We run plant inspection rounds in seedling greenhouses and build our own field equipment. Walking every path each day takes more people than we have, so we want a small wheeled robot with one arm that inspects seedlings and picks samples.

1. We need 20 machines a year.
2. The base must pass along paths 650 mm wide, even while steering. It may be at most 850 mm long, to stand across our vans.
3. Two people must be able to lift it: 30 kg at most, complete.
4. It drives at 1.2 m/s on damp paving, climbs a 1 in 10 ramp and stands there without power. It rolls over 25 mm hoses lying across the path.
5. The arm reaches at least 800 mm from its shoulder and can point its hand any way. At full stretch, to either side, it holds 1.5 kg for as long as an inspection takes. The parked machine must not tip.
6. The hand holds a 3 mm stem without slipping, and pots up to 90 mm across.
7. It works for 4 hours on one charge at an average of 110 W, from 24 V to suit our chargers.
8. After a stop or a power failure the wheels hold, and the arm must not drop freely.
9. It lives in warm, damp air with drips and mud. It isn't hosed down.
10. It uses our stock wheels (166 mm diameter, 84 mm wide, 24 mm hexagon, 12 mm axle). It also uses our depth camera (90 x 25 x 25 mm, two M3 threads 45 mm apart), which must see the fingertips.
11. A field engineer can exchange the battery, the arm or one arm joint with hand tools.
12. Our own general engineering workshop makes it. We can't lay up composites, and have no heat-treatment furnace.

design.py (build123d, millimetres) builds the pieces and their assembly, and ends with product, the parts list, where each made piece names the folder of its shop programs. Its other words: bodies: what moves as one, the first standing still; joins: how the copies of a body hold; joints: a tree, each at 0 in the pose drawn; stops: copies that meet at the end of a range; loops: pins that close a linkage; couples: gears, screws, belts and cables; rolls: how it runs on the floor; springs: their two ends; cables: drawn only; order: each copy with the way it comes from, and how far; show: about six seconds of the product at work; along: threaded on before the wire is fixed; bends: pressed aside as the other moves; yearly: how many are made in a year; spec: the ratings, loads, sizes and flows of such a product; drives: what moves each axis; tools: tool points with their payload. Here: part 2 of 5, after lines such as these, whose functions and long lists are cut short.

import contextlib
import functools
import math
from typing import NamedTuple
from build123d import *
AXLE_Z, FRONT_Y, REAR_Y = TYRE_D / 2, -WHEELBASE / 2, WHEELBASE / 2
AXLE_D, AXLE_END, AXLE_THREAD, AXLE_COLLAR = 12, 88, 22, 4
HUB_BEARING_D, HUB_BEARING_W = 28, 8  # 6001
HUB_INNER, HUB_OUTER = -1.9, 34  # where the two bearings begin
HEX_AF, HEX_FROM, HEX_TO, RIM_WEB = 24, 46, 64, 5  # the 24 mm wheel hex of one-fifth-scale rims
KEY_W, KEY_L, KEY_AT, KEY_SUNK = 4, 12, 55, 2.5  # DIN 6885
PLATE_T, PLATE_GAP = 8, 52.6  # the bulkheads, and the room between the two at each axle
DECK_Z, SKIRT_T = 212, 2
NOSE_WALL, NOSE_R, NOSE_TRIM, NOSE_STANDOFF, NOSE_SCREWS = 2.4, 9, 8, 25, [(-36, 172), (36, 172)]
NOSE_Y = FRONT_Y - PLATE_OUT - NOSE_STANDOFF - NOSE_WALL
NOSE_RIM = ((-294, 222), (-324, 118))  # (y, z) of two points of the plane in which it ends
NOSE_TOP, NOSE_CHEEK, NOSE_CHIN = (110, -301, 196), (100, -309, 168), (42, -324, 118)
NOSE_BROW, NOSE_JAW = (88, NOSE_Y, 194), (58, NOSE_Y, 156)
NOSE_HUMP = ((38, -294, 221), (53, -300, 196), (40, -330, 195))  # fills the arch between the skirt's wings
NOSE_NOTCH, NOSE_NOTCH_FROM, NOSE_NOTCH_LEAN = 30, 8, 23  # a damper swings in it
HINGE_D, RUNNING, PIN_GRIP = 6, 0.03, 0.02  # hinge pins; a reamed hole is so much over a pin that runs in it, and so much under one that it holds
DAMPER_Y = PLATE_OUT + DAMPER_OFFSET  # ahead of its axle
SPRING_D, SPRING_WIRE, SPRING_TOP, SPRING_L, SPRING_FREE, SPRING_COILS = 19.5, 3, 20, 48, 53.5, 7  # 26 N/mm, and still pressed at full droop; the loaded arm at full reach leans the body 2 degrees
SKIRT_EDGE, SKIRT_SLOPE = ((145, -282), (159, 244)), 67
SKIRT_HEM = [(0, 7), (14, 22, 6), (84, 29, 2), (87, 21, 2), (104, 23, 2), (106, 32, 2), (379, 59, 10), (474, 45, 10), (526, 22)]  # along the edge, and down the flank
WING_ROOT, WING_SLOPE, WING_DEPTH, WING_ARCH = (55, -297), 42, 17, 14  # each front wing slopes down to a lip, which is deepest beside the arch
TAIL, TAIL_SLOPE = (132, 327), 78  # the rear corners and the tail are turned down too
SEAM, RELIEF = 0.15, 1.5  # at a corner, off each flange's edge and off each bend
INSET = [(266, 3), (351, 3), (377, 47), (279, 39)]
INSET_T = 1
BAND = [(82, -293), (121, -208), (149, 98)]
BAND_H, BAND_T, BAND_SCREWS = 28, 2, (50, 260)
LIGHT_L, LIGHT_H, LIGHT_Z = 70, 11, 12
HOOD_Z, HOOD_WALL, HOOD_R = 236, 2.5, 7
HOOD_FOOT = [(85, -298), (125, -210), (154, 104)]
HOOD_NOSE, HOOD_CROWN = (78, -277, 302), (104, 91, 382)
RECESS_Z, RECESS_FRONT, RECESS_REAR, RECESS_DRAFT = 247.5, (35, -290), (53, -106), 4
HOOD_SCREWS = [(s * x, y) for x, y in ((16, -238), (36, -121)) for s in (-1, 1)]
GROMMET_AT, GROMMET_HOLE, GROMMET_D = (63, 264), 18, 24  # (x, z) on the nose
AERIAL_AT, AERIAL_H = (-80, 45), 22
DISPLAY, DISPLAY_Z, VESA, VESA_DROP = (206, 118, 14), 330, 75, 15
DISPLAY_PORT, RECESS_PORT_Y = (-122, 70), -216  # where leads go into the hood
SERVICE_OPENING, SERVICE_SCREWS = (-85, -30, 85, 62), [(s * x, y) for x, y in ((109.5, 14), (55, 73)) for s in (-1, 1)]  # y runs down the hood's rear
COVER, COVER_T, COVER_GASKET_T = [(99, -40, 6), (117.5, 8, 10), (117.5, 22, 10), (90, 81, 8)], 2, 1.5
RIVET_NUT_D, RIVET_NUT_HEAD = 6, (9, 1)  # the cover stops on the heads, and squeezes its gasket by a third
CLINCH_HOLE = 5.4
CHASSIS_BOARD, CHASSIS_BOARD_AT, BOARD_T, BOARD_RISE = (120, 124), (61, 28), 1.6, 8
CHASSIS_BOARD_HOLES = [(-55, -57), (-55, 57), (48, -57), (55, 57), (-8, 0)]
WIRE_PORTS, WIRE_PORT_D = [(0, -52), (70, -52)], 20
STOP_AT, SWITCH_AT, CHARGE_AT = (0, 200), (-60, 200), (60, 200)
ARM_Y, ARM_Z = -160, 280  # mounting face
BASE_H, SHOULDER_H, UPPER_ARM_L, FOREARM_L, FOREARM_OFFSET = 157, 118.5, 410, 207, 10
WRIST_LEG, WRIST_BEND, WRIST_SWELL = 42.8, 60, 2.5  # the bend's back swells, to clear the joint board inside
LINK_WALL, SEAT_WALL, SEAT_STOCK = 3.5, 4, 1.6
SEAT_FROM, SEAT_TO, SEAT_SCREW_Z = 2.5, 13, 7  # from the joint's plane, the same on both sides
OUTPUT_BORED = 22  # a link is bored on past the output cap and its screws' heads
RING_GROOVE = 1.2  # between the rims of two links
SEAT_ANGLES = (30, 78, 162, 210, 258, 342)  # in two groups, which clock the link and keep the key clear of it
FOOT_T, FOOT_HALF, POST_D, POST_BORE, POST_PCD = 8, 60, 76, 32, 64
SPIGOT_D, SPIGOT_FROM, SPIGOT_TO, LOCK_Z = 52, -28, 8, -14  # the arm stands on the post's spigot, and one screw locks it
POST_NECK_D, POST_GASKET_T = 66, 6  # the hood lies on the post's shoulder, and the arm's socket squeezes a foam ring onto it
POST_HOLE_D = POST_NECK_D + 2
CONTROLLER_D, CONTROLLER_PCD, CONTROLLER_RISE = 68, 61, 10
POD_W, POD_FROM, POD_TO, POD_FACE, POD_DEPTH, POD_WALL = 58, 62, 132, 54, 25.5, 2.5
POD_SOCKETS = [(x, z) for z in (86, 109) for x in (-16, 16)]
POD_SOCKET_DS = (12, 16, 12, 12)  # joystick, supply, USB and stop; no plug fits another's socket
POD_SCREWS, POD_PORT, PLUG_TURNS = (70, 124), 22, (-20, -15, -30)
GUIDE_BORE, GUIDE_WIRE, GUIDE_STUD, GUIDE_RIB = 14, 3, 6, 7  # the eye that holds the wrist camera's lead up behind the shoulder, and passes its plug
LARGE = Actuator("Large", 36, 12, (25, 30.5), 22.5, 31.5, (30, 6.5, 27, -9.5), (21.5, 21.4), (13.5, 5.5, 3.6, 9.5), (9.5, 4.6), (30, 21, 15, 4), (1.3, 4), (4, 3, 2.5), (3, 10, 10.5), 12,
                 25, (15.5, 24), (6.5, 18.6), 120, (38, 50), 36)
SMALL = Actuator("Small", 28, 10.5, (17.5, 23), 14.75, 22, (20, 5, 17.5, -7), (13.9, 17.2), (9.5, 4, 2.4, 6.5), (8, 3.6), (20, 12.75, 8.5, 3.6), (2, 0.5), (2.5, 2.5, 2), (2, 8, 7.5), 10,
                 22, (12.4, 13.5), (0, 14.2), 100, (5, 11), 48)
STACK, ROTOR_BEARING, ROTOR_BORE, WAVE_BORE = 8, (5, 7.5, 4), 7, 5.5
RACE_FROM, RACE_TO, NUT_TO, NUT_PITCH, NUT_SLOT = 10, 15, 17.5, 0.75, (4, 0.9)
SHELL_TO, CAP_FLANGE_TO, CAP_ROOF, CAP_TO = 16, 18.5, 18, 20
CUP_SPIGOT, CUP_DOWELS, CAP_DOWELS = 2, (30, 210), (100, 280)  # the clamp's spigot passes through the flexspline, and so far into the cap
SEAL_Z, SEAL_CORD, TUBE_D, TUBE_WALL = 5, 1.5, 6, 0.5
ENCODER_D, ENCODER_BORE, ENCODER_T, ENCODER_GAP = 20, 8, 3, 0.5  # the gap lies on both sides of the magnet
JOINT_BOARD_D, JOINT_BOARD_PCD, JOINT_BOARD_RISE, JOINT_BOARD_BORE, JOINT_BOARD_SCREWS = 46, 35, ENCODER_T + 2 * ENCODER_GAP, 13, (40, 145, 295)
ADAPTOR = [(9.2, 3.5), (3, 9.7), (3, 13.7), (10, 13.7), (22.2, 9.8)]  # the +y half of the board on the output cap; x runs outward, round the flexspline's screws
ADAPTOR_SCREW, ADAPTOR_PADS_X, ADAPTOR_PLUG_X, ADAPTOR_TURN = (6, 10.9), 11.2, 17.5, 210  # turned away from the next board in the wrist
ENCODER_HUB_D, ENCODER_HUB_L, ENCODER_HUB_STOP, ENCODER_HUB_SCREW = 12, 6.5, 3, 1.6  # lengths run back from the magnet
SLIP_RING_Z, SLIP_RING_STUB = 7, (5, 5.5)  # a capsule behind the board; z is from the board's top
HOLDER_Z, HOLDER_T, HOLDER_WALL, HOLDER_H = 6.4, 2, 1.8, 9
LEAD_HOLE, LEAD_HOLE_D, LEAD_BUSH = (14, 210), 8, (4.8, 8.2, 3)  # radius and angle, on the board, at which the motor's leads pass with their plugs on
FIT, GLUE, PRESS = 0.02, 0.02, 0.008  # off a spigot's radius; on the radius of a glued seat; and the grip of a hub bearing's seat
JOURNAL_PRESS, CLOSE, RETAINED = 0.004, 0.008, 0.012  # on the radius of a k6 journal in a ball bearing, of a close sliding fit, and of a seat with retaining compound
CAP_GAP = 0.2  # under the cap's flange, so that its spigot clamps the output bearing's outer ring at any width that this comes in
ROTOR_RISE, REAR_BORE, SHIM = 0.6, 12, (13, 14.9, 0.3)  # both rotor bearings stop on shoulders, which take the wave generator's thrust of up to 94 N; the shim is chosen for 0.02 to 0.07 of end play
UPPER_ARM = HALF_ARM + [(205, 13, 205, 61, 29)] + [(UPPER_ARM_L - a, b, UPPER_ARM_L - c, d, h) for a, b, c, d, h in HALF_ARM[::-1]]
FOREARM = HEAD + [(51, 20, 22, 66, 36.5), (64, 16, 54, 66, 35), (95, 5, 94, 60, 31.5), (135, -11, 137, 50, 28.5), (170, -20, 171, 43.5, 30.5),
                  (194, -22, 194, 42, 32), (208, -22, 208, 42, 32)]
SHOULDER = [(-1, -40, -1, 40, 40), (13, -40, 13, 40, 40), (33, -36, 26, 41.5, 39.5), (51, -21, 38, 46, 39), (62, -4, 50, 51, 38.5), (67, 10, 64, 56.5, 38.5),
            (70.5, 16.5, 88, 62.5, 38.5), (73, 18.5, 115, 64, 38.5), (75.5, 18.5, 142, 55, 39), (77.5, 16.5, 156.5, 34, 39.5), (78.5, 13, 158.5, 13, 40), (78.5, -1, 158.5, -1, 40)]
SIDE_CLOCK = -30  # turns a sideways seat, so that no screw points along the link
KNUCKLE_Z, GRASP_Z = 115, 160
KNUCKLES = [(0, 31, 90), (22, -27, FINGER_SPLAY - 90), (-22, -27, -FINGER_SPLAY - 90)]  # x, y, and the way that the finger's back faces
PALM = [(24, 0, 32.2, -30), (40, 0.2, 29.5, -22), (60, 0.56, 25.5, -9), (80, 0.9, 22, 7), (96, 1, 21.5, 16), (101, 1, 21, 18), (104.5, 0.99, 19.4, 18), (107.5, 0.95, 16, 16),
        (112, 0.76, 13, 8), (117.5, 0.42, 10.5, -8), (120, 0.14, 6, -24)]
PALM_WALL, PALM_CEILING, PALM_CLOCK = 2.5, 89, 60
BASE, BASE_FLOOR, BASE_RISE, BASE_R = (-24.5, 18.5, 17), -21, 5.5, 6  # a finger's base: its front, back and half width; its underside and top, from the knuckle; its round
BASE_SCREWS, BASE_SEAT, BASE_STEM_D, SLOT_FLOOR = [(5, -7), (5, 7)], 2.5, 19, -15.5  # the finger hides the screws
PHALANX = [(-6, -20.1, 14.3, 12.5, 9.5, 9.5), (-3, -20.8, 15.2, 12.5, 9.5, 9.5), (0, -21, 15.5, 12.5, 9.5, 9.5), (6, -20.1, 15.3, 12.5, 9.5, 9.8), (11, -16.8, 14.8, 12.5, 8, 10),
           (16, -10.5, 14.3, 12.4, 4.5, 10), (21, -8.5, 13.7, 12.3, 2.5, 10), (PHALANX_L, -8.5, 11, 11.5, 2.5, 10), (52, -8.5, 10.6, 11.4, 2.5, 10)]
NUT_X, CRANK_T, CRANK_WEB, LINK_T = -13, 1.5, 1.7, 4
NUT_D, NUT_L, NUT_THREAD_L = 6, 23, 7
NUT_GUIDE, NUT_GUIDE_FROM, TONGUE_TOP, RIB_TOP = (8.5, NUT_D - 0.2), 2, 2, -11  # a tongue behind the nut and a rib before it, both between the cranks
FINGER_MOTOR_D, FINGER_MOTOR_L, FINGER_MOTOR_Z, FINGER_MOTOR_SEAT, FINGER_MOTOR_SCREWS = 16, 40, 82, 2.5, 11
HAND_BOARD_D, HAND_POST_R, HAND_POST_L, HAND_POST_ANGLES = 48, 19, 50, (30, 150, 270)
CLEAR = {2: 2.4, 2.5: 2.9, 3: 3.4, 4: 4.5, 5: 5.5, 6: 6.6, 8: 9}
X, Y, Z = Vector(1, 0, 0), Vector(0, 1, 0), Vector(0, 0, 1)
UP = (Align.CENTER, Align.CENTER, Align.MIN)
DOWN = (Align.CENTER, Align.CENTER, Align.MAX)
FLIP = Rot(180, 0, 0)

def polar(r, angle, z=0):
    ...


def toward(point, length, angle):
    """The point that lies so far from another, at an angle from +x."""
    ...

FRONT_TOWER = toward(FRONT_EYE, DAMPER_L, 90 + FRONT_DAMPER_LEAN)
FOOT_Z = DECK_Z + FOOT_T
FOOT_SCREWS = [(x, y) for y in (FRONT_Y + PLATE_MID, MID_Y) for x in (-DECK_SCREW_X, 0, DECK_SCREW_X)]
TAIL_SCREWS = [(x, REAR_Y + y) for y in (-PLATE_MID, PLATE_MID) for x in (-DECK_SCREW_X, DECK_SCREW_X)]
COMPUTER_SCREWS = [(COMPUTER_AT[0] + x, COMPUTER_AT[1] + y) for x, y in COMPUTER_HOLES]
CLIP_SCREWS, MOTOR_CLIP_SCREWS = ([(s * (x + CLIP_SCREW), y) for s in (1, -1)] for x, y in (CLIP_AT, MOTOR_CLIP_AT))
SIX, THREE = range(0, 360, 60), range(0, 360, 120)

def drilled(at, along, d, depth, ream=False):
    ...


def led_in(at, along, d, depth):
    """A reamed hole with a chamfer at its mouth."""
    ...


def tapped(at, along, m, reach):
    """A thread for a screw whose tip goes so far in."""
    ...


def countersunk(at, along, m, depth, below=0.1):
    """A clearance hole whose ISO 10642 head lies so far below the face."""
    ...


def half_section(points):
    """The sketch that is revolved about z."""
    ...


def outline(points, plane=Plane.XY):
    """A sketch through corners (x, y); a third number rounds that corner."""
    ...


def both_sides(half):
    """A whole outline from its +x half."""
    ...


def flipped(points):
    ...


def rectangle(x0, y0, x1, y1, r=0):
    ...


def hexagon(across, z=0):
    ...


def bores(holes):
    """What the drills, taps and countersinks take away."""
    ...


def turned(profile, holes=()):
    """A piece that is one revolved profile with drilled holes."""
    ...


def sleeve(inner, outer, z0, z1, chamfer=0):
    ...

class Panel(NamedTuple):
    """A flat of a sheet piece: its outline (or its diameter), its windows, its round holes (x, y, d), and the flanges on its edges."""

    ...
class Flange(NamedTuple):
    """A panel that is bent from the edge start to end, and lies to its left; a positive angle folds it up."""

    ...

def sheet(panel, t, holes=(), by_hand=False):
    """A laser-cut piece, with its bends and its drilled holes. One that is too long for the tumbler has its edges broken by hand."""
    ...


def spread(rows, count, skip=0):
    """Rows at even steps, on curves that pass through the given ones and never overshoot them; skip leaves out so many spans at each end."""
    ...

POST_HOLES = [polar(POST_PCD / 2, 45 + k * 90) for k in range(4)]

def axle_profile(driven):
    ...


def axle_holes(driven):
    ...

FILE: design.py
def axle(driven):
    with BuildPart() as shaft:
        revolve(half_section(axle_profile(driven)), Axis.Z)
        with BuildSketch(Plane.YZ.offset(AXLE_D / 2 - KEY_SUNK)):
            with Locations((0, KEY_AT)):
                SlotOverall(KEY_L, KEY_W, rotation=90)
        extrude(amount=KEY_W, mode=Mode.SUBTRACT)
        if driven:
            add(bores(axle_holes(driven)), mode=Mode.SUBTRACT)
    return shaft.part


def make_front_axle():
    return axle(False)


def make_rear_axle():
    return axle(True)


HEX_KEYWAY = AXLE_D / 2 + KEY_W - KEY_SUNK + 0.3


HEX_NOSE_D, HEX_NOSE = 20, HUB_OUTER + HUB_BEARING_W
HEX_BORE = drilled((0, 0, HEX_NOSE), Z, AXLE_D + RUNNING, HEX_TO - HEX_NOSE + 1, ream=True)


def make_wheel_hex():
    """Keyed to the axle, and drives the rim by its hexagon"""
    with BuildPart() as hub:
        extrude(hexagon(HEX_AF, HEX_FROM), HEX_TO - HEX_FROM)
        with Locations((0, 0, HEX_NOSE)):
            Cylinder(HEX_NOSE_D / 2, HEX_FROM - HEX_NOSE, align=UP)
        add(bores([HEX_BORE]), mode=Mode.SUBTRACT)
        extrude(outline(rectangle(0, -KEY_W / 2, HEX_KEYWAY, KEY_W / 2)), HEX_TO, mode=Mode.SUBTRACT)
    return hub.part


def make_suspension_spring():
    return turned(sleeve(SPRING_D / 2 - SPRING_WIRE, SPRING_D / 2, 0, SPRING_L))


# ---------------------------------------------------------------- skirt, waist band and hood

def mitre(flange, other, depth, side):
    """The point so far down a flange at which it meets the next one; side is -1 at its start and 1 at its end."""
    place, wall = flange.place(SKIRT_T), Plane(other.place(SKIRT_T))
    start, along = (place * Pos(0, depth)).position, place.x_axis.direction
    return (wall.origin - start).dot(wall.z_dir) / along.dot(wall.z_dir) - side * SEAM, depth


@functools.cache
def skirt_flanges():
    """Round the deck from the arch: the right wing's lip, flank and rear corner, the tail, and the left ones in the same order."""
    corners = [*flipped([WING_ROOT, *SKIRT_EDGE, TAIL]), TAIL]
    short = lambda a, b: toward(a, RELIEF, math.degrees(math.atan2(b[1] - a[1], b[0] - a[0])))
    lip, flank, corner, tail = (Flange(short(a, b), short(b, a), -slope, None) for a, b, slope in zip(corners, corners[1:], (WING_SLOPE, SKIRT_SLOPE, TAIL_SLOPE, TAIL_SLOPE)))
    level = lambda flange, depth, other: depth * math.sin(math.radians(flange.angle)) / math.sin(math.radians(other.angle))
    front, rear = SKIRT_HEM[0][1], SKIRT_HEM[-1][1]
    tip, hem = level(flank, front, lip), level(flank, rear, corner)
    before = lambda f, other, depth: [(0, 0), (0, RELIEF), mitre(f, other, RELIEF + 1, -1), mitre(f, other, depth, -1)]
    after = lambda f, other, depth: [mitre(f, other, depth, 1), mitre(f, other, RELIEF + 1, 1), (f.length, RELIEF), (f.length, 0)]
    half = before(tail, corner, hem)
    edges = {lip: [(0, 0), (0, RELIEF), (WING_ARCH, WING_DEPTH, 6), *after(lip, flank, tip)], flank: before(flank, lip, front) + SKIRT_HEM[1:-1] + after(flank, corner, rear),
             corner: before(corner, flank, hem) + after(corner, tail, hem), tail: half + [(tail.length - x, y) for x, y in half[::-1]]}
    right = [f._replace(panel=Panel(edge)) for f, edge in edges.items()]
    return right + [Flange(*flipped([f.end, f.start]), f.angle, Panel([(f.length - p[0], *p[1:]) for p in f.panel.edge])) for f in right[:-1]]


def band_screws():
    """Where the waist band's feet are screwed to the deck."""
    a, b = Vector(*BAND[1]), Vector(*BAND[2])
    way = (b - a).normalized()
    return [(s * p.X, p.Y) for u in BAND_SCREWS for p in [a + way * u + Z.cross(way) * 14] for s in (-1, 1)]


def skirt_panel():
    bends = flipped([point for f in skirt_flanges()[:4] for point in (f.start, f.end)])
    edge = both_sides([(WING_ROOT[0] - 8, FRONT_Y + PLATE_GAP / 2 - 7, 6), *bends[:-1]])
    holes = [(x, y, CLEAR[4]) for x, y in FOOT_SCREWS + TAIL_SCREWS] + [(x, y, CLINCH_HOLE) for x, y in band_screws() + COMPUTER_SCREWS + CLIP_SCREWS + MOTOR_CLIP_SCREWS]
    holes += [(CHASSIS_BOARD_AT[0] + x, CHASSIS_BOARD_AT[1] + y, 4.2) for x, y in CHASSIS_BOARD_HOLES]
    holes += [(x, y, WIRE_PORT_D) for x, y in WIRE_PORTS] + [(*STOP_AT, 22.3), (*SWITCH_AT, 16.2), (*CHARGE_AT, 16.2)]
    return Panel(edge, (), holes, skirt_flanges())


def make_skirt():
    return sheet(skirt_panel(), SKIRT_T, by_hand=True)


def inset_panel():
    return Panel([(*p, 2) for p in INSET])


def make_side_inset():
    return sheet(inset_panel(), INSET_T)


def band_panel(hand):
    """The left (hand 1) or right half. The nose is the flat that stays; x runs round the robot and y up, and the bends fold up toward the inside."""
    corners = [Vector(0, BAND[0][1]), *(Vector(*p) for p in BAND), Vector(0.5, BAND[2][1])]
    runs = [b - a for a, b in zip(corners, corners[1:])]
    turns = [a.get_angle(b) for a, b in zip(runs, runs[1:])]
    backs = [0, *(2 * BAND_T * math.tan(math.radians(t / 2)) for t in turns), 0]
    nose, corner, side, rear = (run.length - a - b for run, a, b in zip(runs, backs, backs[1:]))
    x = lambda height: height if hand > 0 else BAND_H - height  # beyond the nose, x runs across the band and y on round the robot
    onward = lambda length, angle, panel: Flange((0, length), (BAND_H, length), angle, panel)
    a, b, lift = BAND_SCREWS[0] - 15 - backs[2], BAND_SCREWS[1] + 15 - backs[2], 2 * BAND_T
    foot = Panel([(0, 0), (b - a, 0), (b - a, 18, 4), (0, 18, 4)], (), [(u, 14 - lift, CLEAR[4]) for u in (15, b - a - 15)])
    notch = [(x(0), a - 3), (x(lift + 2), a - 3, 1), (x(lift + 2), a, 1), (x(lift), a), (x(lift), b), (x(lift + 2), b, 1), (x(lift + 2), b + 3, 1), (x(0), b + 3)]
    flank = Panel([(x(0), 0), *notch, (x(0), side), (x(BAND_H), side), (x(BAND_H), 0)], (), (),
                  [Flange(*[(x(lift), a), (x(lift), b)][::hand], 90, foot), onward(side, turns[2], Panel(rectangle(0, 0, BAND_H, rear)))])
    slot = rectangle(x(LIGHT_Z) - LIGHT_H / 2, (corner - LIGHT_L) / 2, x(LIGHT_Z) + LIGHT_H / 2, (corner + LIGHT_L) / 2, 1.5)
    wing = Panel(rectangle(0, 0, BAND_H, corner), [slot], (), [onward(corner, turns[1], flank)])
    edge = [(0.1, 10), (48, 10, 3), (56, 0), (nose, 0), (nose, BAND_H), (0.1, BAND_H)]
    return Panel(flipped(edge) if hand > 0 else edge, (), (), [Flange(*[(-hand * nose, 0), (-hand * nose, BAND_H)][::hand], turns[0], wing)])


def make_left_waist_band():
    return sheet(band_panel(1), BAND_T)


def make_right_waist_band():
    return sheet(band_panel(-1), BAND_T)


def through(a, b, c):
    """The plane through three points that run anticlockwise as seen from outside."""
    a, b, c = map(Vector, (a, b, c))
    return Plane(a, z_dir=(b - a).cross(c - a))


def hood_facets():
    nose, shoulder, tail = ((*p, HOOD_Z) for p in HOOD_FOOT)
    other = lambda p: (-p[0], *p[1:])
    return {"nose": through(other(nose), nose, HOOD_NOSE), "top": through(other(HOOD_NOSE), HOOD_NOSE, HOOD_CROWN), "rear": through(tail, other(tail), HOOD_CROWN),
            "left corner": through(nose, shoulder, HOOD_NOSE), "right corner": through(other(shoulder), other(nose), other(HOOD_NOSE)),
            "left": through(shoulder, tail, HOOD_CROWN), "right": through(other(tail), other(shoulder), other(HOOD_CROWN))}


def on_hood(facet, point, way):
    """The place where a line meets a facet's outside, with z outward and x along the robot's."""
    plane, point = hood_facets()[facet], Vector(point)
    return Location(Plane(point + way * ((plane.origin - point).dot(plane.z_dir) / way.dot(plane.z_dir)), x_dir=X, z_dir=plane.z_dir))


@functools.cache
def hood_body(inset, floor):
    """The hood's solid form, so far inside its skin, with the recess for the arm."""
    lean = 100 * math.tan(math.radians(RECESS_DRAFT))
    front, rear = (*RECESS_FRONT, RECESS_Z), (*RECESS_REAR, RECESS_Z)
    walls = [through(front, rear, (front[0] + lean, front[1], RECESS_Z + 100)), through((-rear[0], *rear[1:]), (-front[0], *front[1:]), (-front[0] - lean, front[1], RECESS_Z + 100)),
             through(rear, (-rear[0], *rear[1:]), (0, rear[1] + lean, RECESS_Z + 100))]
    with BuildPart() as recess:
        with Locations((0, 0, RECESS_Z - inset)):
            Box(400, 800, 300, align=UP)
        for wall in walls:
            split(bisect_by=wall.offset(inset), keep=Keep.BOTTOM)
        fillet([e for e in recess.edges() if e.center().Y > -390 and e.center().Z < RECESS_Z + 290], HOOD_R - HOOD_WALL + inset)
    with BuildPart() as body:
        with Locations((0, 0, floor)):
            Box(500, 800, 300, align=UP)
        for facet in hood_facets().values():
            split(bisect_by=facet.offset(-inset), keep=Keep.BOTTOM)
        fillet([e for e in body.edges() if e.center().Z > floor + 1], HOOD_R - inset)
        add(recess.part, mode=Mode.SUBTRACT)
        rim = [e for e in body.edges(Select.LAST) if len([f for f in body.faces() if f.distance_to(e.position_at(0.5)) < 1e-4 and recess.part.is_inside(f.center(), 0.01)]) == 1]
        fillet(rim, 5 - inset)
    return body.part


GROMMET_PLACES = [on_hood("nose", (s * GROMMET_AT[0], 0, GROMMET_AT[1]), Y) for s in (-1, 1)]
AERIAL_PLACE = on_hood("top", (*AERIAL_AT, 0), Z)
DISPLAY_PLACE = on_hood("rear", (0, 0, DISPLAY_Z), Y)
COVER_PLACE = DISPLAY_PLACE * Pos(0, 0, RIVET_NUT_HEAD[1])
VESA_HOLES = [(u * VESA / 2, VESA_DROP + v * VESA / 2) for u in (-1, 1) for v in (-1, 1)]  # VESA 75
LEAD_PLACES = [DISPLAY_PLACE * Pos(*DISPLAY_PORT), Pos(0, RECESS_PORT_Y, RECESS_Z)]


def hood_holes():
    places = [(p, GROMMET_HOLE) for p in GROMMET_PLACES] + [(AERIAL_PLACE, 6.5)] + [(DISPLAY_PLACE * Pos(x, y), RIVET_NUT_D) for x, y in SERVICE_SCREWS]
    places += [(Pos(x, y, RECESS_Z), CLEAR[4]) for x, y in HOOD_SCREWS] + [(p, GROMMET_HOLE) for p in LEAD_PLACES]
    return [drilled(p.position, -p.z_axis.direction, d, HOOD_WALL + 1) for p, d in places]


def make_hood():
    with BuildPart() as hood:
        add(hood_body(0, HOOD_Z))
        add(hood_body(HOOD_WALL, HOOD_Z - 5), mode=Mode.SUBTRACT)
        with Locations((0, ARM_Y, RECESS_Z - HOOD_WALL - 1)):
            Cylinder(POST_HOLE_D / 2, HOOD_WALL + 2, align=UP, mode=Mode.SUBTRACT)
        extrude(outline(rectangle(*SERVICE_OPENING, 8), Plane(DISPLAY_PLACE).offset(1)), -HOOD_WALL - 2, mode=Mode.SUBTRACT)
        add(bores(hood_holes()), mode=Mode.SUBTRACT)
    return hood.part


NOSE_PLACE = Location(Plane((0, *NOSE_RIM[1]), x_dir=X, z_dir=X.cross(Vector(0, *NOSE_RIM[0]) - Vector(0, *NOSE_RIM[1]))))


def on_nose(point):
    """A point of the robot in the nose cover's own frame, whose z = 0 is its rim."""
    return Plane(NOSE_PLACE).to_local_coords(Vector(point))


def faceted(middle, sides, inset):
    """A block cut to facets, which meet in rounds. A facet in the middle is given by two corners, the lower first, and one on the +x side by three."""
    other = lambda p: (-p[0], *p[1:])
    facets = [(other(a), a, b) for a, b in middle] + sides + [(other(c), other(b), other(a)) for a, b, c in sides]
    with BuildPart() as body:
        with Locations((0, 0, -NOSE_TRIM - 1)):
            Box(400, 400, 200, align=UP)
        for corners in facets:
            split(bisect_by=through(*map(on_nose, corners)).offset(-NOSE_R), keep=Keep.BOTTOM)
        offset(amount=NOSE_R - inset)
        split(bisect_by=Plane.XY.offset(-NOSE_TRIM), keep=Keep.TOP)
    return body.part


@functools.cache
def nose_body(inset):
    """The nose cover's solid form, so far inside its skin, and carried on beyond its rim."""
    crest, foot, toe = NOSE_HUMP
    level = through(*(on_nose((x, y, NOSE_BROW[2] - NOSE_R)) for x, y in ((0, 0), (1, 0), (0, 1))))
    hump = split(faceted([(toe, crest)], [(toe, foot, crest)], inset), level, Keep.TOP, Mode.PRIVATE)
    with BuildPart() as body:
        add(faceted([(NOSE_BROW, NOSE_TOP), (NOSE_JAW, NOSE_BROW), (NOSE_CHIN, NOSE_JAW)], [(NOSE_BROW, NOSE_CHEEK, NOSE_TOP), (NOSE_JAW, NOSE_CHIN, NOSE_CHEEK)], inset))
        top = body.faces().sort_by_distance(on_nose((0, toe[1], NOSE_TOP[2])))[0]
        add(hump)
        fillet([e for e in body.edges(Select.LAST) if top.distance_to(e.position_at(0.5)) < 1e-3 and e.center().Z > 1 - NOSE_TRIM and abs(e.center().X) < foot[0] + NOSE_R], 4 + inset)
    return body.part


def nose_notches():
    x, z = FRONT_TOWER
    eye = on_nose((x, FRONT_Y - DAMPER_Y, z))
    notch = Pos(eye.X, eye.Y) * Rot(0, 0, NOSE_NOTCH_LEAN) * outline(rectangle(-NOSE_NOTCH / 2, -80, NOSE_NOTCH / 2, -NOSE_NOTCH_FROM, 10))
    return [notch, notch.mirror(Plane.YZ)]


def nose_cover_holes():
    return [drilled(on_nose((x, NOSE_Y, z)), on_nose(Y) - on_nose((0, 0, 0)), CLEAR[4], NOSE_WALL + 1) for x, z in NOSE_SCREWS]


def make_nose_cover():
    """Closes the underbody's front, over the bulkheads and the dampers' upper eyes."""
    with BuildPart() as cover:
        add(nose_body(0))
        add(nose_body(NOSE_WALL), mode=Mode.SUBTRACT)
        split(bisect_by=Plane.XY, keep=Keep.TOP)
        extrude(nose_notches(), 100, both=True, mode=Mode.SUBTRACT)
        add(bores(nose_cover_holes()), mode=Mode.SUBTRACT)
    return cover.part


def service_cover_panel():
    return Panel(both_sides(COVER), (), [(x, y, CLEAR[4]) for x, y in SERVICE_SCREWS + VESA_HOLES])


def make_service_cover():
    """Carries the display, and shuts the opening through which the fuses and plugs are reached"""
    return sheet(service_cover_panel(), COVER_T)


def cover_gasket_panel():
    return Panel(both_sides(COVER), [rectangle(*SERVICE_OPENING, 8)], [(x, y, RIVET_NUT_HEAD[0] + 0.6) for x, y in SERVICE_SCREWS])


def make_cover_gasket():
    return sheet(cover_gasket_panel(), COVER_GASKET_T)


def post_gasket_panel():
    return Panel(POST_D, (), [(0, 0, POST_NECK_D)])


def make_post_gasket():
    return sheet(post_gasket_panel(), POST_GASKET_T)


# ---------------------------------------------------------------- joint actuators

def seat_threads(a, z):
    """The ring of radial threads that holds an actuator shell in its link."""
    return [tapped(polar(a.seat, t, z), -polar(1, t), 3, 4.4) for t in SEAT_ANGLES]


def housing_profile(a):
    race, (spline, _, _, spline_z), seat = a.bearing[0], a.spline, a.seat - FIT
    step, groove = race + 1.25, race + 0.1
    return [(a.neck, NUT_TO), (race, NUT_TO, 0.5), (race, RACE_TO + 0.1), (race - 0.6, RACE_TO + 0.1), (race - 0.6, RACE_TO - 1.2), (race, RACE_TO - 1.2), (race, RACE_FROM),
            (step, RACE_FROM, 0.3), (step, SEAL_Z + 1), (groove, SEAL_Z + 1), (groove, SEAL_Z - 1), (step, SEAL_Z - 1), (step, 1), (a.link - RING_GROOVE, 1, 0.3),
            (a.link - RING_GROOVE, -SEAT_FROM), (seat, -SEAT_FROM), (seat, -SEAT_TO + 0.5), (a.seat - 0.5, -SEAT_TO), (a.seat - 0.5, a.foot), (a.pilot, a.foot, 0.3),
            (a.pilot, a.foot + 2.5), (spline, a.foot + 2.5, 0.3), (spline, spline_z), (a.neck, spline_z)]


def housing_holes(a):
    spline = [tapped(polar(a.spline[2], t, a.spline[3]), Z, a.screws[1], a.spline_screw_l - a.spline[1]) for t in SIX]
    return spline + [tapped(polar(a.motor_bolts, t + 60, a.foot), Z, 2, 4.5) for t in THREE] + seat_threads(a, -SEAT_SCREW_Z)


def output_shell_profile(a):
    bore, race, seat = a.bearing[0] + 1.4, a.bearing[1], a.seat - FIT
    rim = a.link - RING_GROOVE - 0.6  # it turns clear of the joint ring's rib
    return [(bore, 1.5, 0.4), (rim, 1.5), (rim, SEAT_FROM), (seat, SEAT_FROM), (seat, SEAT_TO - 0.5), (a.seat - 0.5, SEAT_TO), (a.seat - 0.5, SHELL_TO - CAP_GAP),
            (race, SHELL_TO - CAP_GAP, 0.3), (race, RACE_FROM), (race - 2, RACE_FROM), (race - 2, RACE_FROM - 1), (bore, RACE_FROM - 1)]


def output_shell_holes(a):
    top, (d, length, _) = SHELL_TO - CAP_GAP, SMALL.dowel
    dowels = [drilled(polar(a.bolts, t, top), -Z, d - PIN_GRIP, top - CAP_FLANGE_TO + length + 0.7, ream=True) for t in CAP_DOWELS]
    return [tapped(polar(a.bolts, t, top), -Z, a.screws[2], 5.5) for t in SIX] + dowels + seat_threads(a, SEAT_SCREW_Z)


def output_cap_profile(a):
    """Its spigot clamps the bearing's outer ring, and its boss reaches down to the flexspline and centres the cup clamp. The wire tube stops on the floor of that recess."""
    race, (boss, pilot, _, _), tube, recess = a.bearing[1], a.boss, TUBE_D / 2 - TUBE_WALL, a.tube_end
    return [(tube, CAP_TO, 0.5), (race, CAP_TO, 0.5), (race, CAP_FLANGE_TO), (a.seat - 0.5, CAP_FLANGE_TO, 0.3), (a.seat - 0.5, SHELL_TO), (race - CLOSE, SHELL_TO),
            (race - CLOSE, RACE_TO, 0.3), (boss, RACE_TO), (boss, a.cup_end), (pilot, a.cup_end, 0.3), (pilot, recess), (tube, recess)]


def output_cap_recess(a):
    """Room for the ring nut."""
    return sleeve(a.adaptor[1], a.bearing[1] - 2, RACE_TO, CAP_ROOF)


def adaptor_place(a):
    return Rot(0, 0, ADAPTOR_TURN) * Pos(a.adaptor[0], 0, CAP_TO)


def adaptor_threads(a):
    return [tapped((adaptor_place(a) * Pos(x, y)).position, -Z, 2, CAP_TO - RACE_TO + 0.2) for x, y, _ in ADAPTOR_HOLES]


def output_cap_holes(a):
    boss = [drilled(polar(a.boss[3], t, a.cup_end), Z, CLEAR[a.screws[0]], CAP_TO - a.cup_end + 1) for t in SIX]
    dowels = [drilled(polar(a.dowel[2], t, a.cup_end), Z, a.dowel[0] - PIN_GRIP, CAP_TO - a.cup_end + 1, ream=True) for t in CUP_DOWELS]
    dowels += [drilled(polar(a.bolts, t, SHELL_TO), Z, SMALL.dowel[0] + RUNNING, CAP_FLANGE_TO - SHELL_TO + 1, ream=True) for t in CAP_DOWELS]
    return boss + dowels + [drilled(polar(a.bolts, t, SHELL_TO), Z, CLEAR[a.screws[2]], CAP_FLANGE_TO - SHELL_TO + 1) for t in SIX]


def output_cap(a):
    with BuildPart() as cap:
        revolve(half_section(output_cap_profile(a)), Axis.Z)
        revolve(half_section(output_cap_recess(a)), Axis.Z, mode=Mode.SUBTRACT)
        add(bores(output_cap_holes(a) + adaptor_threads(a)), mode=Mode.SUBTRACT)
    return cap.part


def ring_nut_profile(a):
    return sleeve(a.bearing[0], a.bearing[0] + 2.25, RACE_TO, NUT_TO)


def ring_nut(a):
    """Clamps the bearing's inner ring, and is set with thread lock; six slots in its face take a castellated socket."""
    with BuildPart() as nut:
        revolve(half_section(ring_nut_profile(a)), Axis.Z)
        with Locations((0, 0, NUT_TO)):
            with PolarLocations(a.bearing[0], len(SIX)):
                Box(10, *NUT_SLOT, align=DOWN, mode=Mode.SUBTRACT)
    return nut.part


CLAMP_BORE = TUBE_D + RUNNING

def cup_clamp_profile(a):
    """The nut plate inside the flexspline. Its spigot centres it and the flexspline in the cap, and it seats the rotor's front bearing and the wire tube in one line."""
    face, spigot, end, (_, race, width) = a.cup_end - a.boss[2], a.boss[1] - CLOSE, a.cup_end + CUP_SPIGOT, ROTOR_BEARING
    return [(CLAMP_BORE / 2, end), (spigot, end, 0.3), (spigot, face), (a.boss[0], face, 0.4), (a.boss[0], -width, 0.4), (race + CLOSE, -width, 0.3), (race + CLOSE, 0), (race - 1, 0),
            (race - 1, 0.5), (CLAMP_BORE / 2, 0.5, 0.4)]


def cup_clamp_holes(a):
    face = a.cup_end - a.boss[2]
    return [tapped(polar(a.boss[3], t, face), -Z, a.screws[0], face - (CAP_TO - 16)) for t in SIX]


def rotor_shaft_profile(a):
    (journal, _, width), magnets = ROTOR_BEARING, a.motor[2]
    return [(ROTOR_BORE / 2, 0), (journal + JOURNAL_PRESS, 0, 0.3), (journal + JOURNAL_PRESS, -width), (WAVE_BORE - RETAINED, -width), (WAVE_BORE - RETAINED, a.hub_end), (magnets + 1, a.hub_end), (magnets + 1, a.hub_end - 1.2),
            (magnets - GLUE, a.hub_end - 1.2), (magnets - GLUE, a.stack_end - 2, 0.3), (journal + 0.9, a.stack_end - 2), (journal + 0.9, a.rear_race + width), (journal + JOURNAL_PRESS, a.rear_race + width),
            (journal + JOURNAL_PRESS, a.rear_race, 0.3), (ROTOR_BORE / 2, a.rear_race)]


def motor_housing_profile(a):
    stator, (wall, corner), mouth, race, floor = a.motor[0], a.can, a.pilot - 0.9, ROTOR_BEARING[1], a.rear_race - SHIM[2]
    return [(mouth, a.foot + 2), (a.pilot - FIT, a.foot + 2, 0.3), (a.pilot - FIT, a.foot), (a.seat - 0.5, a.foot), (a.seat - 0.5, a.foot - 3.5, 0.3), (stator + wall, a.foot - 3.5),
            (stator + wall, a.rear, corner), (REAR_BORE / 2, a.rear), (REAR_BORE / 2, floor), (race + CLOSE, floor), (race + CLOSE, a.floor, 0.3), (stator - 1, a.floor),
            (stator - 1, a.stack_end), (stator + GLUE, a.stack_end), (stator + GLUE, a.foot - 1, 0.3), (mouth, a.foot - 1)]


def motor_housing_holes(a):
    floor = a.floor - a.rear
    board = [tapped(polar(JOINT_BOARD_PCD / 2, -t, a.rear), Z, 2, floor + 0.2) for t in JOINT_BOARD_SCREWS]  # the board lies face down
    leads = drilled(polar(LEAD_HOLE[0], -LEAD_HOLE[1], a.rear), Z, LEAD_HOLE_D, floor + 0.5)
    return board + [drilled(polar(a.motor_bolts, t + 60, a.foot - 3.5), Z, CLEAR[2], 4) for t in THREE] + [leads]


def wire_tube_profile(a):
    """Turns with the output: it carries the encoder's hub, and the wires to the next joint. Its glue sets with the rotor in place, so that it lies free in the rotor's bush."""
    return sleeve(TUBE_D / 2 - TUBE_WALL, TUBE_D / 2, a.magnet - ENCODER_HUB_STOP, a.tube_end, 0.15)


def encoder_hub_profile():
    """z is 0 at the magnet's rear face."""
    tube, neck, pocket, seat = (TUBE_D + RUNNING) / 2, TUBE_D / 2 - TUBE_WALL, LEAD_BUSH[2] - ENCODER_HUB_L, ENCODER_BORE / 2 - GLUE
    return [(tube, ENCODER_T), (seat, ENCODER_T, 0.3), (seat, 0), (ENCODER_HUB_D / 2, 0), (ENCODER_HUB_D / 2, -ENCODER_HUB_L, 0.3), (LEAD_HOLE_D / 2, -ENCODER_HUB_L, 0.3),
            (LEAD_HOLE_D / 2, pocket), (neck, pocket), (neck, -ENCODER_HUB_STOP), (tube, -ENCODER_HUB_STOP)]


def encoder_hub_holes():
    return [tapped((ENCODER_HUB_D / 2, 0, -ENCODER_HUB_SCREW), -X, 2, (ENCODER_HUB_D - TUBE_D) / 2)]


def make_encoder_hub():
    """Stops on the wire tube's end, which sets the magnet's gap, and comes off with one set screw. Its rubber bush turns the slip ring."""
    return turned(encoder_hub_profile(), encoder_hub_holes())


def slip_ring_holder(a):
    """Stands on the board's three screws, and comes off with the slip ring that is glued into it, once this is unsoldered from the adaptor board; z is 0 at the board's top."""
    capsule = a.slip_ring[0] / 2
    with BuildPart() as holder:
        with Locations((0, 0, HOLDER_Z)):
            Cylinder(capsule + HOLDER_WALL, HOLDER_H, align=UP)
        for t in JOINT_BOARD_SCREWS:
            with Locations(Rot(0, 0, t) * Pos(JOINT_BOARD_PCD / 2, 0)):
                Cylinder(2.6, HOLDER_Z + HOLDER_T, align=UP)
                with Locations((0, 0, HOLDER_Z)):
                    Box(JOINT_BOARD_PCD / 2 - capsule, 4, HOLDER_T, align=(Align.MAX, Align.CENTER, Align.MIN))
                Cylinder(CLEAR[2] / 2, HOLDER_Z + HOLDER_T, align=UP, mode=Mode.SUBTRACT)
        ledge, seat, top = capsule - 1.2, capsule + 0.15, HOLDER_Z + HOLDER_H
        revolve(half_section([(0, 0), (ledge, 0), (ledge, SLIP_RING_Z), (seat, SLIP_RING_Z), (seat, top - 0.5), (seat + 0.5, top), (0, top)]), Axis.Z, mode=Mode.SUBTRACT)
    return holder.part


def make_large_slip_ring_holder():
    return slip_ring_holder(LARGE)


def make_small_slip_ring_holder():
    return slip_ring_holder(SMALL)


def joint_ring(a):
    """A split band that hides both rings of screws. It springs onto the fixed link, and its rib is caught between the two links' rims."""
    grip, rib, free, outer, half = a.link - 0.3, a.link - RING_GROOVE + 0.1, a.link + 0.3, a.link + 1.3, SEAT_FROM - 0.3
    with BuildPart() as ring:
        revolve(half_section([(grip, -a.ring), (outer, -a.ring, 0.3), (outer, a.ring, 0.3), (free, a.ring), (free, half), (rib, half), (rib, grip - rib - half), (grip, -half)]), Axis.Z)
        Box(1, outer + 1, 3 * a.ring, align=(Align.CENTER, Align.MIN, Align.CENTER), mode=Mode.SUBTRACT)
    return ring.part


def make_large_housing():
    return turned(housing_profile(LARGE), housing_holes(LARGE))


def make_small_housing():
    return turned(housing_profile(SMALL), housing_holes(SMALL))


def make_large_output_shell():
    return turned(output_shell_profile(LARGE), output_shell_holes(LARGE))


def make_small_output_shell():
    return turned(output_shell_profile(SMALL), output_shell_holes(SMALL))


def make_large_output_cap():
    return output_cap(LARGE)


def make_small_output_cap():
    return output_cap(SMALL)


def make_large_ring_nut():
    return ring_nut(LARGE)


def make_small_ring_nut():
    return ring_nut(SMALL)


def make_large_cup_clamp():
    return turned(cup_clamp_profile(LARGE), cup_clamp_holes(LARGE))


def make_small_cup_clamp():
    return turned(cup_clamp_profile(SMALL), cup_clamp_holes(SMALL))


def make_large_rotor_shaft():
    return turned(rotor_shaft_profile(LARGE))


def make_small_rotor_shaft():
    return turned(rotor_shaft_profile(SMALL))


def make_large_motor_housing():
    return turned(motor_housing_profile(LARGE), motor_housing_holes(LARGE))


def make_small_motor_housing():
    return turned(motor_housing_profile(SMALL), motor_housing_holes(SMALL))


def make_large_wire_tube():
    return turned(wire_tube_profile(LARGE))


def make_small_wire_tube():
    return turned(wire_tube_profile(SMALL))


def make_large_joint_ring():
    return joint_ring(LARGE)


def make_small_joint_ring():
    return joint_ring(SMALL)


# ---------------------------------------------------------------- boards

def round_board(d, holes):
    with BuildPart() as board:
        with BuildSketch():
            Circle(d / 2)
            for x, y, size in holes:
                with Locations((x, y)):
                    Circle(size / 2, mode=Mode.SUBTRACT)
        extrude(amount=BOARD_T)
    return board.part


JOINT_BOARD_HOLES = [(p.X, p.Y, 2.2) for t in JOINT_BOARD_SCREWS for p in [polar(JOINT_BOARD_PCD / 2, t)]]
JOINT_BOARD_PORTS = [(0, 0, JOINT_BOARD_BORE), (*toward((0, 0), *LEAD_HOLE), LEAD_HOLE_D)]
ADAPTOR_HOLES = [(ADAPTOR_SCREW[0], s * ADAPTOR_SCREW[1], 2.2) for s in (-1, 1)]
CONTROLLER_HOLES = [(p.X, p.Y, 3.2) for t in THREE for p in [polar(CONTROLLER_PCD / 2, t)]]
HAND_BOARD_HOLES = [(p.X, p.Y, 3.2) for t in HAND_POST_ANGLES for p in [polar(HAND_POST_R, t)]]

# Where the plugs stand on each board. The arm's bus has flat plugs, 2 mm high and 7.5 deep, that go in sideways; they face the angle given.
BUS_PLUG_R, BUS_PLUG_MOUTH, BUS_IN, BUS_OUT, HAND_BUS, CONTROLLER_BUS = 12.4, 4.2, 347, 93, 180, 90
JOINT_PLUGS = {"bus": toward((0, 0), BUS_PLUG_R, BUS_IN), "onward": toward((0, 0), BUS_PLUG_R, BUS_OUT), "motor": (-15.5, 1), "hall": (-1, -18.5)}
HAND_PLUGS = {"bus": toward((0, 0), 3, HAND_BUS), "thumb": (0, 18), "index finger": (14, -12), "middle finger": (-11, -16)}
CONTROLLER_PLUGS = {"supply": (15, -19), "bus": (8, 20), "usb": (-2, -17), "stop": (0, -26), "joystick": (-24, 0)}
CHASSIS_PLUGS = {"battery": (36, 54), "left driver": (36, -50), "right driver": (50, -46), "arm": (6, -50), "servo": (21, -50), "stop button": (-22, 56), "arm stop": (-38, 57),
                 "computer": (-54, 24), "lights": (-54, -30), "can": (-22, -55), "usb": (-55, -4)}


def make_joint_board():
    return round_board(JOINT_BOARD_D, JOINT_BOARD_HOLES + JOINT_BOARD_PORTS)


def make_adaptor_board():
    """The six leads that come through a joint are threaded with bare ends, soldered to it, and set in silicone in the cap's bore.

    So the actuator has a socket at each end, and the links' leads are made and tested beforehand."""
    return sheet(Panel(ADAPTOR[::-1] + [(x, -y) for x, y in ADAPTOR], (), ADAPTOR_HOLES), BOARD_T)


def make_arm_controller_board():
    return round_board(CONTROLLER_D, CONTROLLER_HOLES)


def make_hand_board():
    return round_board(HAND_BOARD_D, HAND_BOARD_HOLES)


def make_chassis_board():
    w, h = CHASSIS_BOARD
    return sheet(Panel(rectangle(-w / 2, -h / 2, w / 2, h / 2), (), [(x, y, 3.2) for x, y in CHASSIS_BOARD_HOLES]), BOARD_T)


# ---------------------------------------------------------------- arm links

def wrist_rib(angle, onward=0):
    """A rib of the wrist link's bend, so many degrees round it and so far straight on from there."""
    radius = (WRIST_LEG - SEAT_TO) / math.tan(math.radians(WRIST_BEND / 2))
    back = SMALL.link + WRIST_SWELL * math.sin(math.pi * angle / WRIST_BEND) ** 2
    ends = [toward(toward((SEAT_TO, -radius), radius + side, 90 - angle), onward, -angle) for side in (-SMALL.link, back)]
    return (*ends[0], *ends[1], SMALL.link)


class Link(NamedTuple):
    """A hollow link that lies along x and is symmetric about z = 0. Each mouth is a joint's plane, with z into the link, and its actuator."""

    ribs: list
    sections: int
    mouths: list

    bored = property(lambda link: (OUTPUT_BORED, link.mouths[1][1].bored))


def mouth(at, way, clock=0):
    return Plane(at, x_dir=Z.rotate(Axis((0, 0, 0), way), clock), z_dir=way)


LOFT_RUN = 41  # a longer link is lofted in halves
WRIST = [wrist_rib(0, -SEAT_TO - 1), *(wrist_rib(t) for t in range(0, WRIST_BEND + 1, 10)), wrist_rib(WRIST_BEND, SEAT_TO + 1)]
LINKS = {"shoulder": Link(SHOULDER, 40, [(mouth((0, 0), X), LARGE), (mouth((SHOULDER_H, 0), Y, -SIDE_CLOCK), LARGE)]),
         "upper arm": Link(UPPER_ARM, 2 * LOFT_RUN + 1, [(mouth((0, 0), Y, SIDE_CLOCK), LARGE), (mouth((UPPER_ARM_L, 0), Y, -SIDE_CLOCK), LARGE)]),
         "forearm": Link(FOREARM, 42, [(mouth((0, 0), Y, SIDE_CLOCK), LARGE), (mouth((FOREARM_L, FOREARM_OFFSET), -X), SMALL)]),
         "wrist": Link(WRIST, 13, [(mouth((0, 0), X), SMALL), (mouth(toward((WRIST_LEG, 0), WRIST_LEG, -WRIST_BEND), -polar(1, -WRIST_BEND)), SMALL)])}


@functools.cache
def link_body(name, wall=0):
    """A link's solid form, so far inside its skin: half ellipses over the ribs, lofted and mirrored. Both ends are plain cylinders."""
    given, arches = LINKS[name].ribs, []
    ribs = [given[0], *spread(given, LINKS[name].sections, 1), given[-1]]
    for k, rib in enumerate(ribs):
        before, after = ribs[:2] if k < 2 else ribs[-2:] if k >= len(ribs) - 2 else (ribs[k - 1], ribs[k + 1])
        inward = [Z.cross((Vector(*after[i:i + 2]) - Vector(*before[i:i + 2])).normalized()) * wall for i in (0, 2)]
        a, b = Vector(*rib[:2]) + inward[0], Vector(*rib[2:4]) - inward[1]
        half, rise, step = (b - a) / 2, Z * (rib[4] - wall), math.pi / 8
        points = [a + half * (1 + math.cos(i * step)) + rise * math.sin(i * step) for i in range(9)]
        arches.append(Edge.make_spline(points, [rise * step, rise * -step], parameters=list(range(9)), scale=False))
    runs = [arches[:2], *(arches[1:-1][k:k + LOFT_RUN + 1] for k in range(0, len(arches) - 3, LOFT_RUN)), arches[-2:]]
    tops = [Shell.make_loft([Wire([arch]) for arch in run]).face() for run in runs]
    lids = [Face(Wire([arch, arch.mirror(Plane.XY)])) for arch in (arches[0], arches[-1])]
    return Solid(Shell([*tops, *(top.mirror(Plane.XY) for top in tops), *lids]))


def guide_place():
    """On the back of the upper arm's first head, with z outward."""
    before, point, after = (Vector(*rib[2:4]) for rib in spread(UPPER_ARM, LINKS["upper arm"].sections, 1)[GUIDE_RIB - 1:GUIDE_RIB + 2])
    return Location(Plane(point, x_dir=Z, z_dir=Z.cross(after - before)))


def core_print(a):
    """Carries the sand core at a mouth, and leaves stock on the seat."""
    r = a.seat - SEAT_STOCK
    return [(0, -22), (r - 1, -21), (r, -4), (r, 6), (0, 6)]


@functools.cache
def link_room(name):
    """The hollow, as the sand core leaves it."""
    with BuildPart() as room:
        add(link_body(name, LINK_WALL))
        for plane, a in LINKS[name].mouths:
            axis = Axis(plane.origin, plane.z_dir)
            revolve(plane * half_section([(0, -9), (a.seat + 3, -9), (a.seat + 3, SEAT_TO), (a.seat - SEAT_STOCK, SEAT_TO - 2.3), (a.seat - SEAT_STOCK, 4), (0, 4)]), axis, mode=Mode.SUBTRACT)
            revolve(plane * half_section(core_print(a)), axis)
        if name == "upper arm":  # a boss for the lead guide's thread
            with Locations(guide_place()):
                Cone(4.5, 7, GUIDE_STUD, align=DOWN, mode=Mode.SUBTRACT)
    return room.part


def seat_screw_holes(a, at=Location(), z=SEAT_SCREW_Z):
    """The countersunk holes of one seat; the heads lie under the round skin all round."""
    return [countersunk((at * Pos(polar(a.link, t, z))).position, -(at * Rot(0, 0, t)).x_axis.direction, 3, SEAT_WALL + 1, 0.4) for t in SEAT_ANGLES]


def link_holes(name):
    (root, first), (tip, second) = LINKS[name].mouths
    guide = [tapped(guide_place().position, -guide_place().z_axis.direction, 4, GUIDE_STUD + 0.3)] if name == "upper arm" else []
    return seat_screw_holes(first, root.location) + seat_screw_holes(second, tip.location * FLIP, -SEAT_SCREW_Z) + guide


def link(name):
    with BuildPart() as piece:
        add(link_body(name))
        add(link_room(name), mode=Mode.SUBTRACT)
        for (plane, a), depth in zip(LINKS[name].mouths, LINKS[name].bored):
            seat = [(0, -9), (a.link + 2, -9), (a.link + 2, SEAT_FROM), (a.seat + 0.4, SEAT_FROM), (a.seat, SEAT_FROM + 0.4), (a.seat, depth), (0, depth)]
            revolve(plane * half_section(seat), Axis(plane.origin, plane.z_dir), mode=Mode.SUBTRACT)
        add(bores(link_holes(name)), mode=Mode.SUBTRACT)
    return piece.part


def make_shoulder():
    return link("shoulder")


def make_upper_arm():
    return link("upper arm")


def make_forearm():
    return link("forearm")


def make_wrist_link():
    return link("wrist")


SOCKET_TOP, LOCK_SUNK = SEAT_TO - SEAT_FROM, 1.1


def arm_post_profile():
    """z is 0 at the arm's mounting face."""
    foot, ledge, shoulder, spigot = FOOT_Z - ARM_Z, SPIGOT_FROM - 10, RECESS_Z - HOOD_WALL - ARM_Z, SPIGOT_D / 2 - FIT
    return [(SPIGOT_D / 2, foot), (POST_D / 2, foot, 0.5), (POST_D / 2, shoulder, 0.5), (POST_NECK_D / 2, shoulder), (POST_NECK_D / 2, SPIGOT_FROM, 0.5), (spigot, SPIGOT_FROM),
            (spigot, SPIGOT_TO, 1), (POST_BORE / 2, SPIGOT_TO, 0.5), (POST_BORE / 2, ledge), (SPIGOT_D / 2, ledge)]


def arm_post_holes():
    foot = [tapped(p + Z * (FOOT_Z - ARM_Z), Z, 6, 12.5) for p in POST_HOLES]
    return foot + [tapped((0, -SPIGOT_D / 2, LOCK_Z), Y, 8, (SPIGOT_D - POST_BORE) / 2 + 2)]


def make_arm_post():
    return turned(arm_post_profile(), arm_post_holes())


def arm_socket_profile():
    seat = LARGE.seat - FIT
    return [(SPIGOT_D / 2, SPIGOT_FROM, 1), (POST_D / 2, SPIGOT_FROM, 0.5), (POST_D / 2, 0), (seat, 0), (seat, SOCKET_TOP, 0.6), (SPIGOT_D / 2, SOCKET_TOP, 0.5)]


def arm_socket_holes():
    lock = countersunk((0, -POST_D / 2, LOCK_Z), Y, 8, (POST_D - SPIGOT_D) / 2 + 2, LOCK_SUNK)
    return [lock] + [tapped((x, y, SOCKET_TOP), -Z, 3, 6) for x, y, _ in CONTROLLER_HOLES] + seat_threads(LARGE, SEAT_SCREW_Z - SEAT_FROM)


def make_arm_socket():
    """Closes the arm's base, carries its controller, and slides onto the post."""
    return turned(arm_socket_profile(), arm_socket_holes())


def arm_base_profile():
    top = BASE_H - SEAT_FROM
    return [(LARGE.seat, 0, 0.4), (LARGE.link, 0, 0.4), (LARGE.link, top, 0.4), (LARGE.seat, top, 0.4)]


def arm_base_holes():
    seats = seat_screw_holes(LARGE, z=SEAT_SCREW_Z - SEAT_FROM) + seat_screw_holes(LARGE, z=BASE_H - SEAT_SCREW_Z)
    pod = [tapped((0, -LARGE.link, z), Y, 3, SEAT_WALL + 0.3) for z in POD_SCREWS]
    return seats + pod + [drilled((0, -LARGE.link, POD_SOCKETS[0][1]), Y, POD_PORT, SEAT_WALL + 3)]


def make_arm_base():
    return turned(arm_base_profile(), arm_base_holes())


def make_connector_pod():
    """The socket panel on the front of the arm's base."""
    face = Plane.XZ.offset(POD_FACE)
    with BuildPart() as pod:
        extrude(outline(rectangle(-POD_W / 2, POD_FROM, POD_W / 2, POD_TO, 10), face), -POD_DEPTH)
        chamfer(pod.faces().sort_by(Axis.Y)[0].edges(), 1.5)
        room = rectangle(POD_WALL - POD_W / 2, POD_SCREWS[0] + 4.5, POD_W / 2 - POD_WALL, POD_SCREWS[1] - 5, 4)
        extrude(outline(room, face.offset(-POD_WALL)), -POD_FACE, mode=Mode.SUBTRACT)
        Cylinder(LARGE.link, BASE_H, align=UP, mode=Mode.SUBTRACT)
        with Locations(face):
            for centre, d in zip(POD_SOCKETS, POD_SOCKET_DS):
                with Locations(centre):
                    Cylinder(d / 2 + 0.15, POD_WALL, align=DOWN, mode=Mode.SUBTRACT)
            with Locations(*[(0, z) for z in POD_SCREWS]):
                CounterBoreHole(CLEAR[3] / 2 + 0.1, 3.3, POD_FACE - LARGE.link - 8, POD_FACE - 30)
    return pod.part


# ---------------------------------------------------------------- hand

FINGER_ROOTS = [Pos(x, y, KNUCKLE_Z) * Rot(0, 0, angle) for x, y, angle in KNUCKLES]  # x is toward the finger's back, y along its hinge
MOTOR_FACE = FINGER_MOTOR_Z - KNUCKLE_Z
MOTOR_PLACE = Pos(NUT_X, 0, MOTOR_FACE)
INSERT_D, INSERT_L = 4, 4


def lobed(z, out, radius, hollow):
    """A section of the palm: an arc round each lobe, and a blend from each to the next."""
    corners = sorted((Vector(x, y) for x, y, _ in KNUCKLES), key=lambda p: math.atan2(p.Y, p.X))
    ends = []
    for a, b in zip(corners, corners[1:] + corners[:1]):
        side = math.degrees(math.atan2(b.Y - a.Y, b.X - a.X)) - 90
        ends += [(p * out + polar(radius, t, z), polar(1, t + 90)) for p, t in ((a, side + hollow), (b, side - hollow))]
    return Wire([Edge.make_tangent_arc(start, heading, stop) for (start, heading), (stop, _) in zip(ends, ends[1:] + ends[:1])])


def base_plan(z, grown=0):
    front, back, half = BASE
    return outline(rectangle(front - grown, -half - grown, back + grown, half + grown, half + grown), Plane.XY.offset(z))


def palm_holes():
    return seat_screw_holes(SMALL, Rot(0, 0, PALM_CLOCK))


def make_palm():
    """One shell from the wrist to the fingers, with a socket for each finger's base."""
    rows, floor, neck = spread(PALM, 30), KNUCKLE_Z + BASE_FLOOR, PALM[0][0]
    with BuildPart() as palm:
        add(Solid.make_loft([lobed(*row) for row in rows]))
        inside = [lobed(z, out, radius - PALM_WALL, hollow) for z, out, radius, hollow in rows if neck < z < floor + 2]
        add(split(Solid.make_loft(inside), Plane.XY.offset(PALM_CEILING), Keep.BOTTOM, Mode.PRIVATE), mode=Mode.SUBTRACT)
        revolve(half_section(sleeve(SMALL.seat - 1, SMALL.link, SEAT_FROM, neck)), Axis.Z)
        revolve(half_section([(0, 0), (SMALL.seat + 0.5, 0), (SMALL.seat + 0.5, SEAT_FROM), (SMALL.seat + 0.1, SEAT_FROM + 0.4), (SMALL.seat + 0.1, neck + 6), (0, neck + 6)]), Axis.Z, mode=Mode.SUBTRACT)
        with Locations(*[polar(HAND_POST_R, t, FINGER_MOTOR_Z) for t in HAND_POST_ANGLES]):  # bosses for the board's standoffs
            Cylinder(4.5, PALM_CEILING - FINGER_MOTOR_Z + 1, align=UP)
            Cylinder(INSERT_D / 2 + GLUE, INSERT_L + 3.5, align=UP, mode=Mode.SUBTRACT)
        for root in FINGER_ROOTS:
            extrude(root * base_plan(BASE_FLOOR, 0.2), 30, mode=Mode.SUBTRACT)
            with Locations(root * Pos(0, 0, BASE_FLOOR)):
                with Locations((NUT_X, 0)):
                    Cylinder(BASE_STEM_D / 2 + 0.3, floor - FINGER_MOTOR_Z, align=DOWN, mode=Mode.SUBTRACT)
                with Locations(*BASE_SCREWS):
                    Cylinder(INSERT_D / 2 + GLUE, floor - PALM_CEILING + 1, align=DOWN, mode=Mode.SUBTRACT)
        add(bores(palm_holes()), mode=Mode.SUBTRACT)
    return palm.part


def finger_section(z, front, back, half, front_r, back_r, grown=0):
    corners = [(front - grown, -1, front_r), (back + grown, -1, back_r), (back + grown, 1, back_r), (front - grown, 1, front_r)]
    return outline([(x, s * (half + grown), r + grown) for x, s, r in corners], Plane.XY.offset(z))


def finger_base_holes():
    """The root pin's two holes, and the nut's guide, which also centres the gearmotor's boss."""
    guide = drilled(MOTOR_PLACE.position, Z, NUT_D + RUNNING, TONGUE_TOP - MOTOR_FACE + 1, ream=True)
    return [led_in((0, s * BASE[2], 0), Y * -s, 3, BASE[2] - PHALANX[0][3] + 1) for s in (-1, 1)] + [guide]
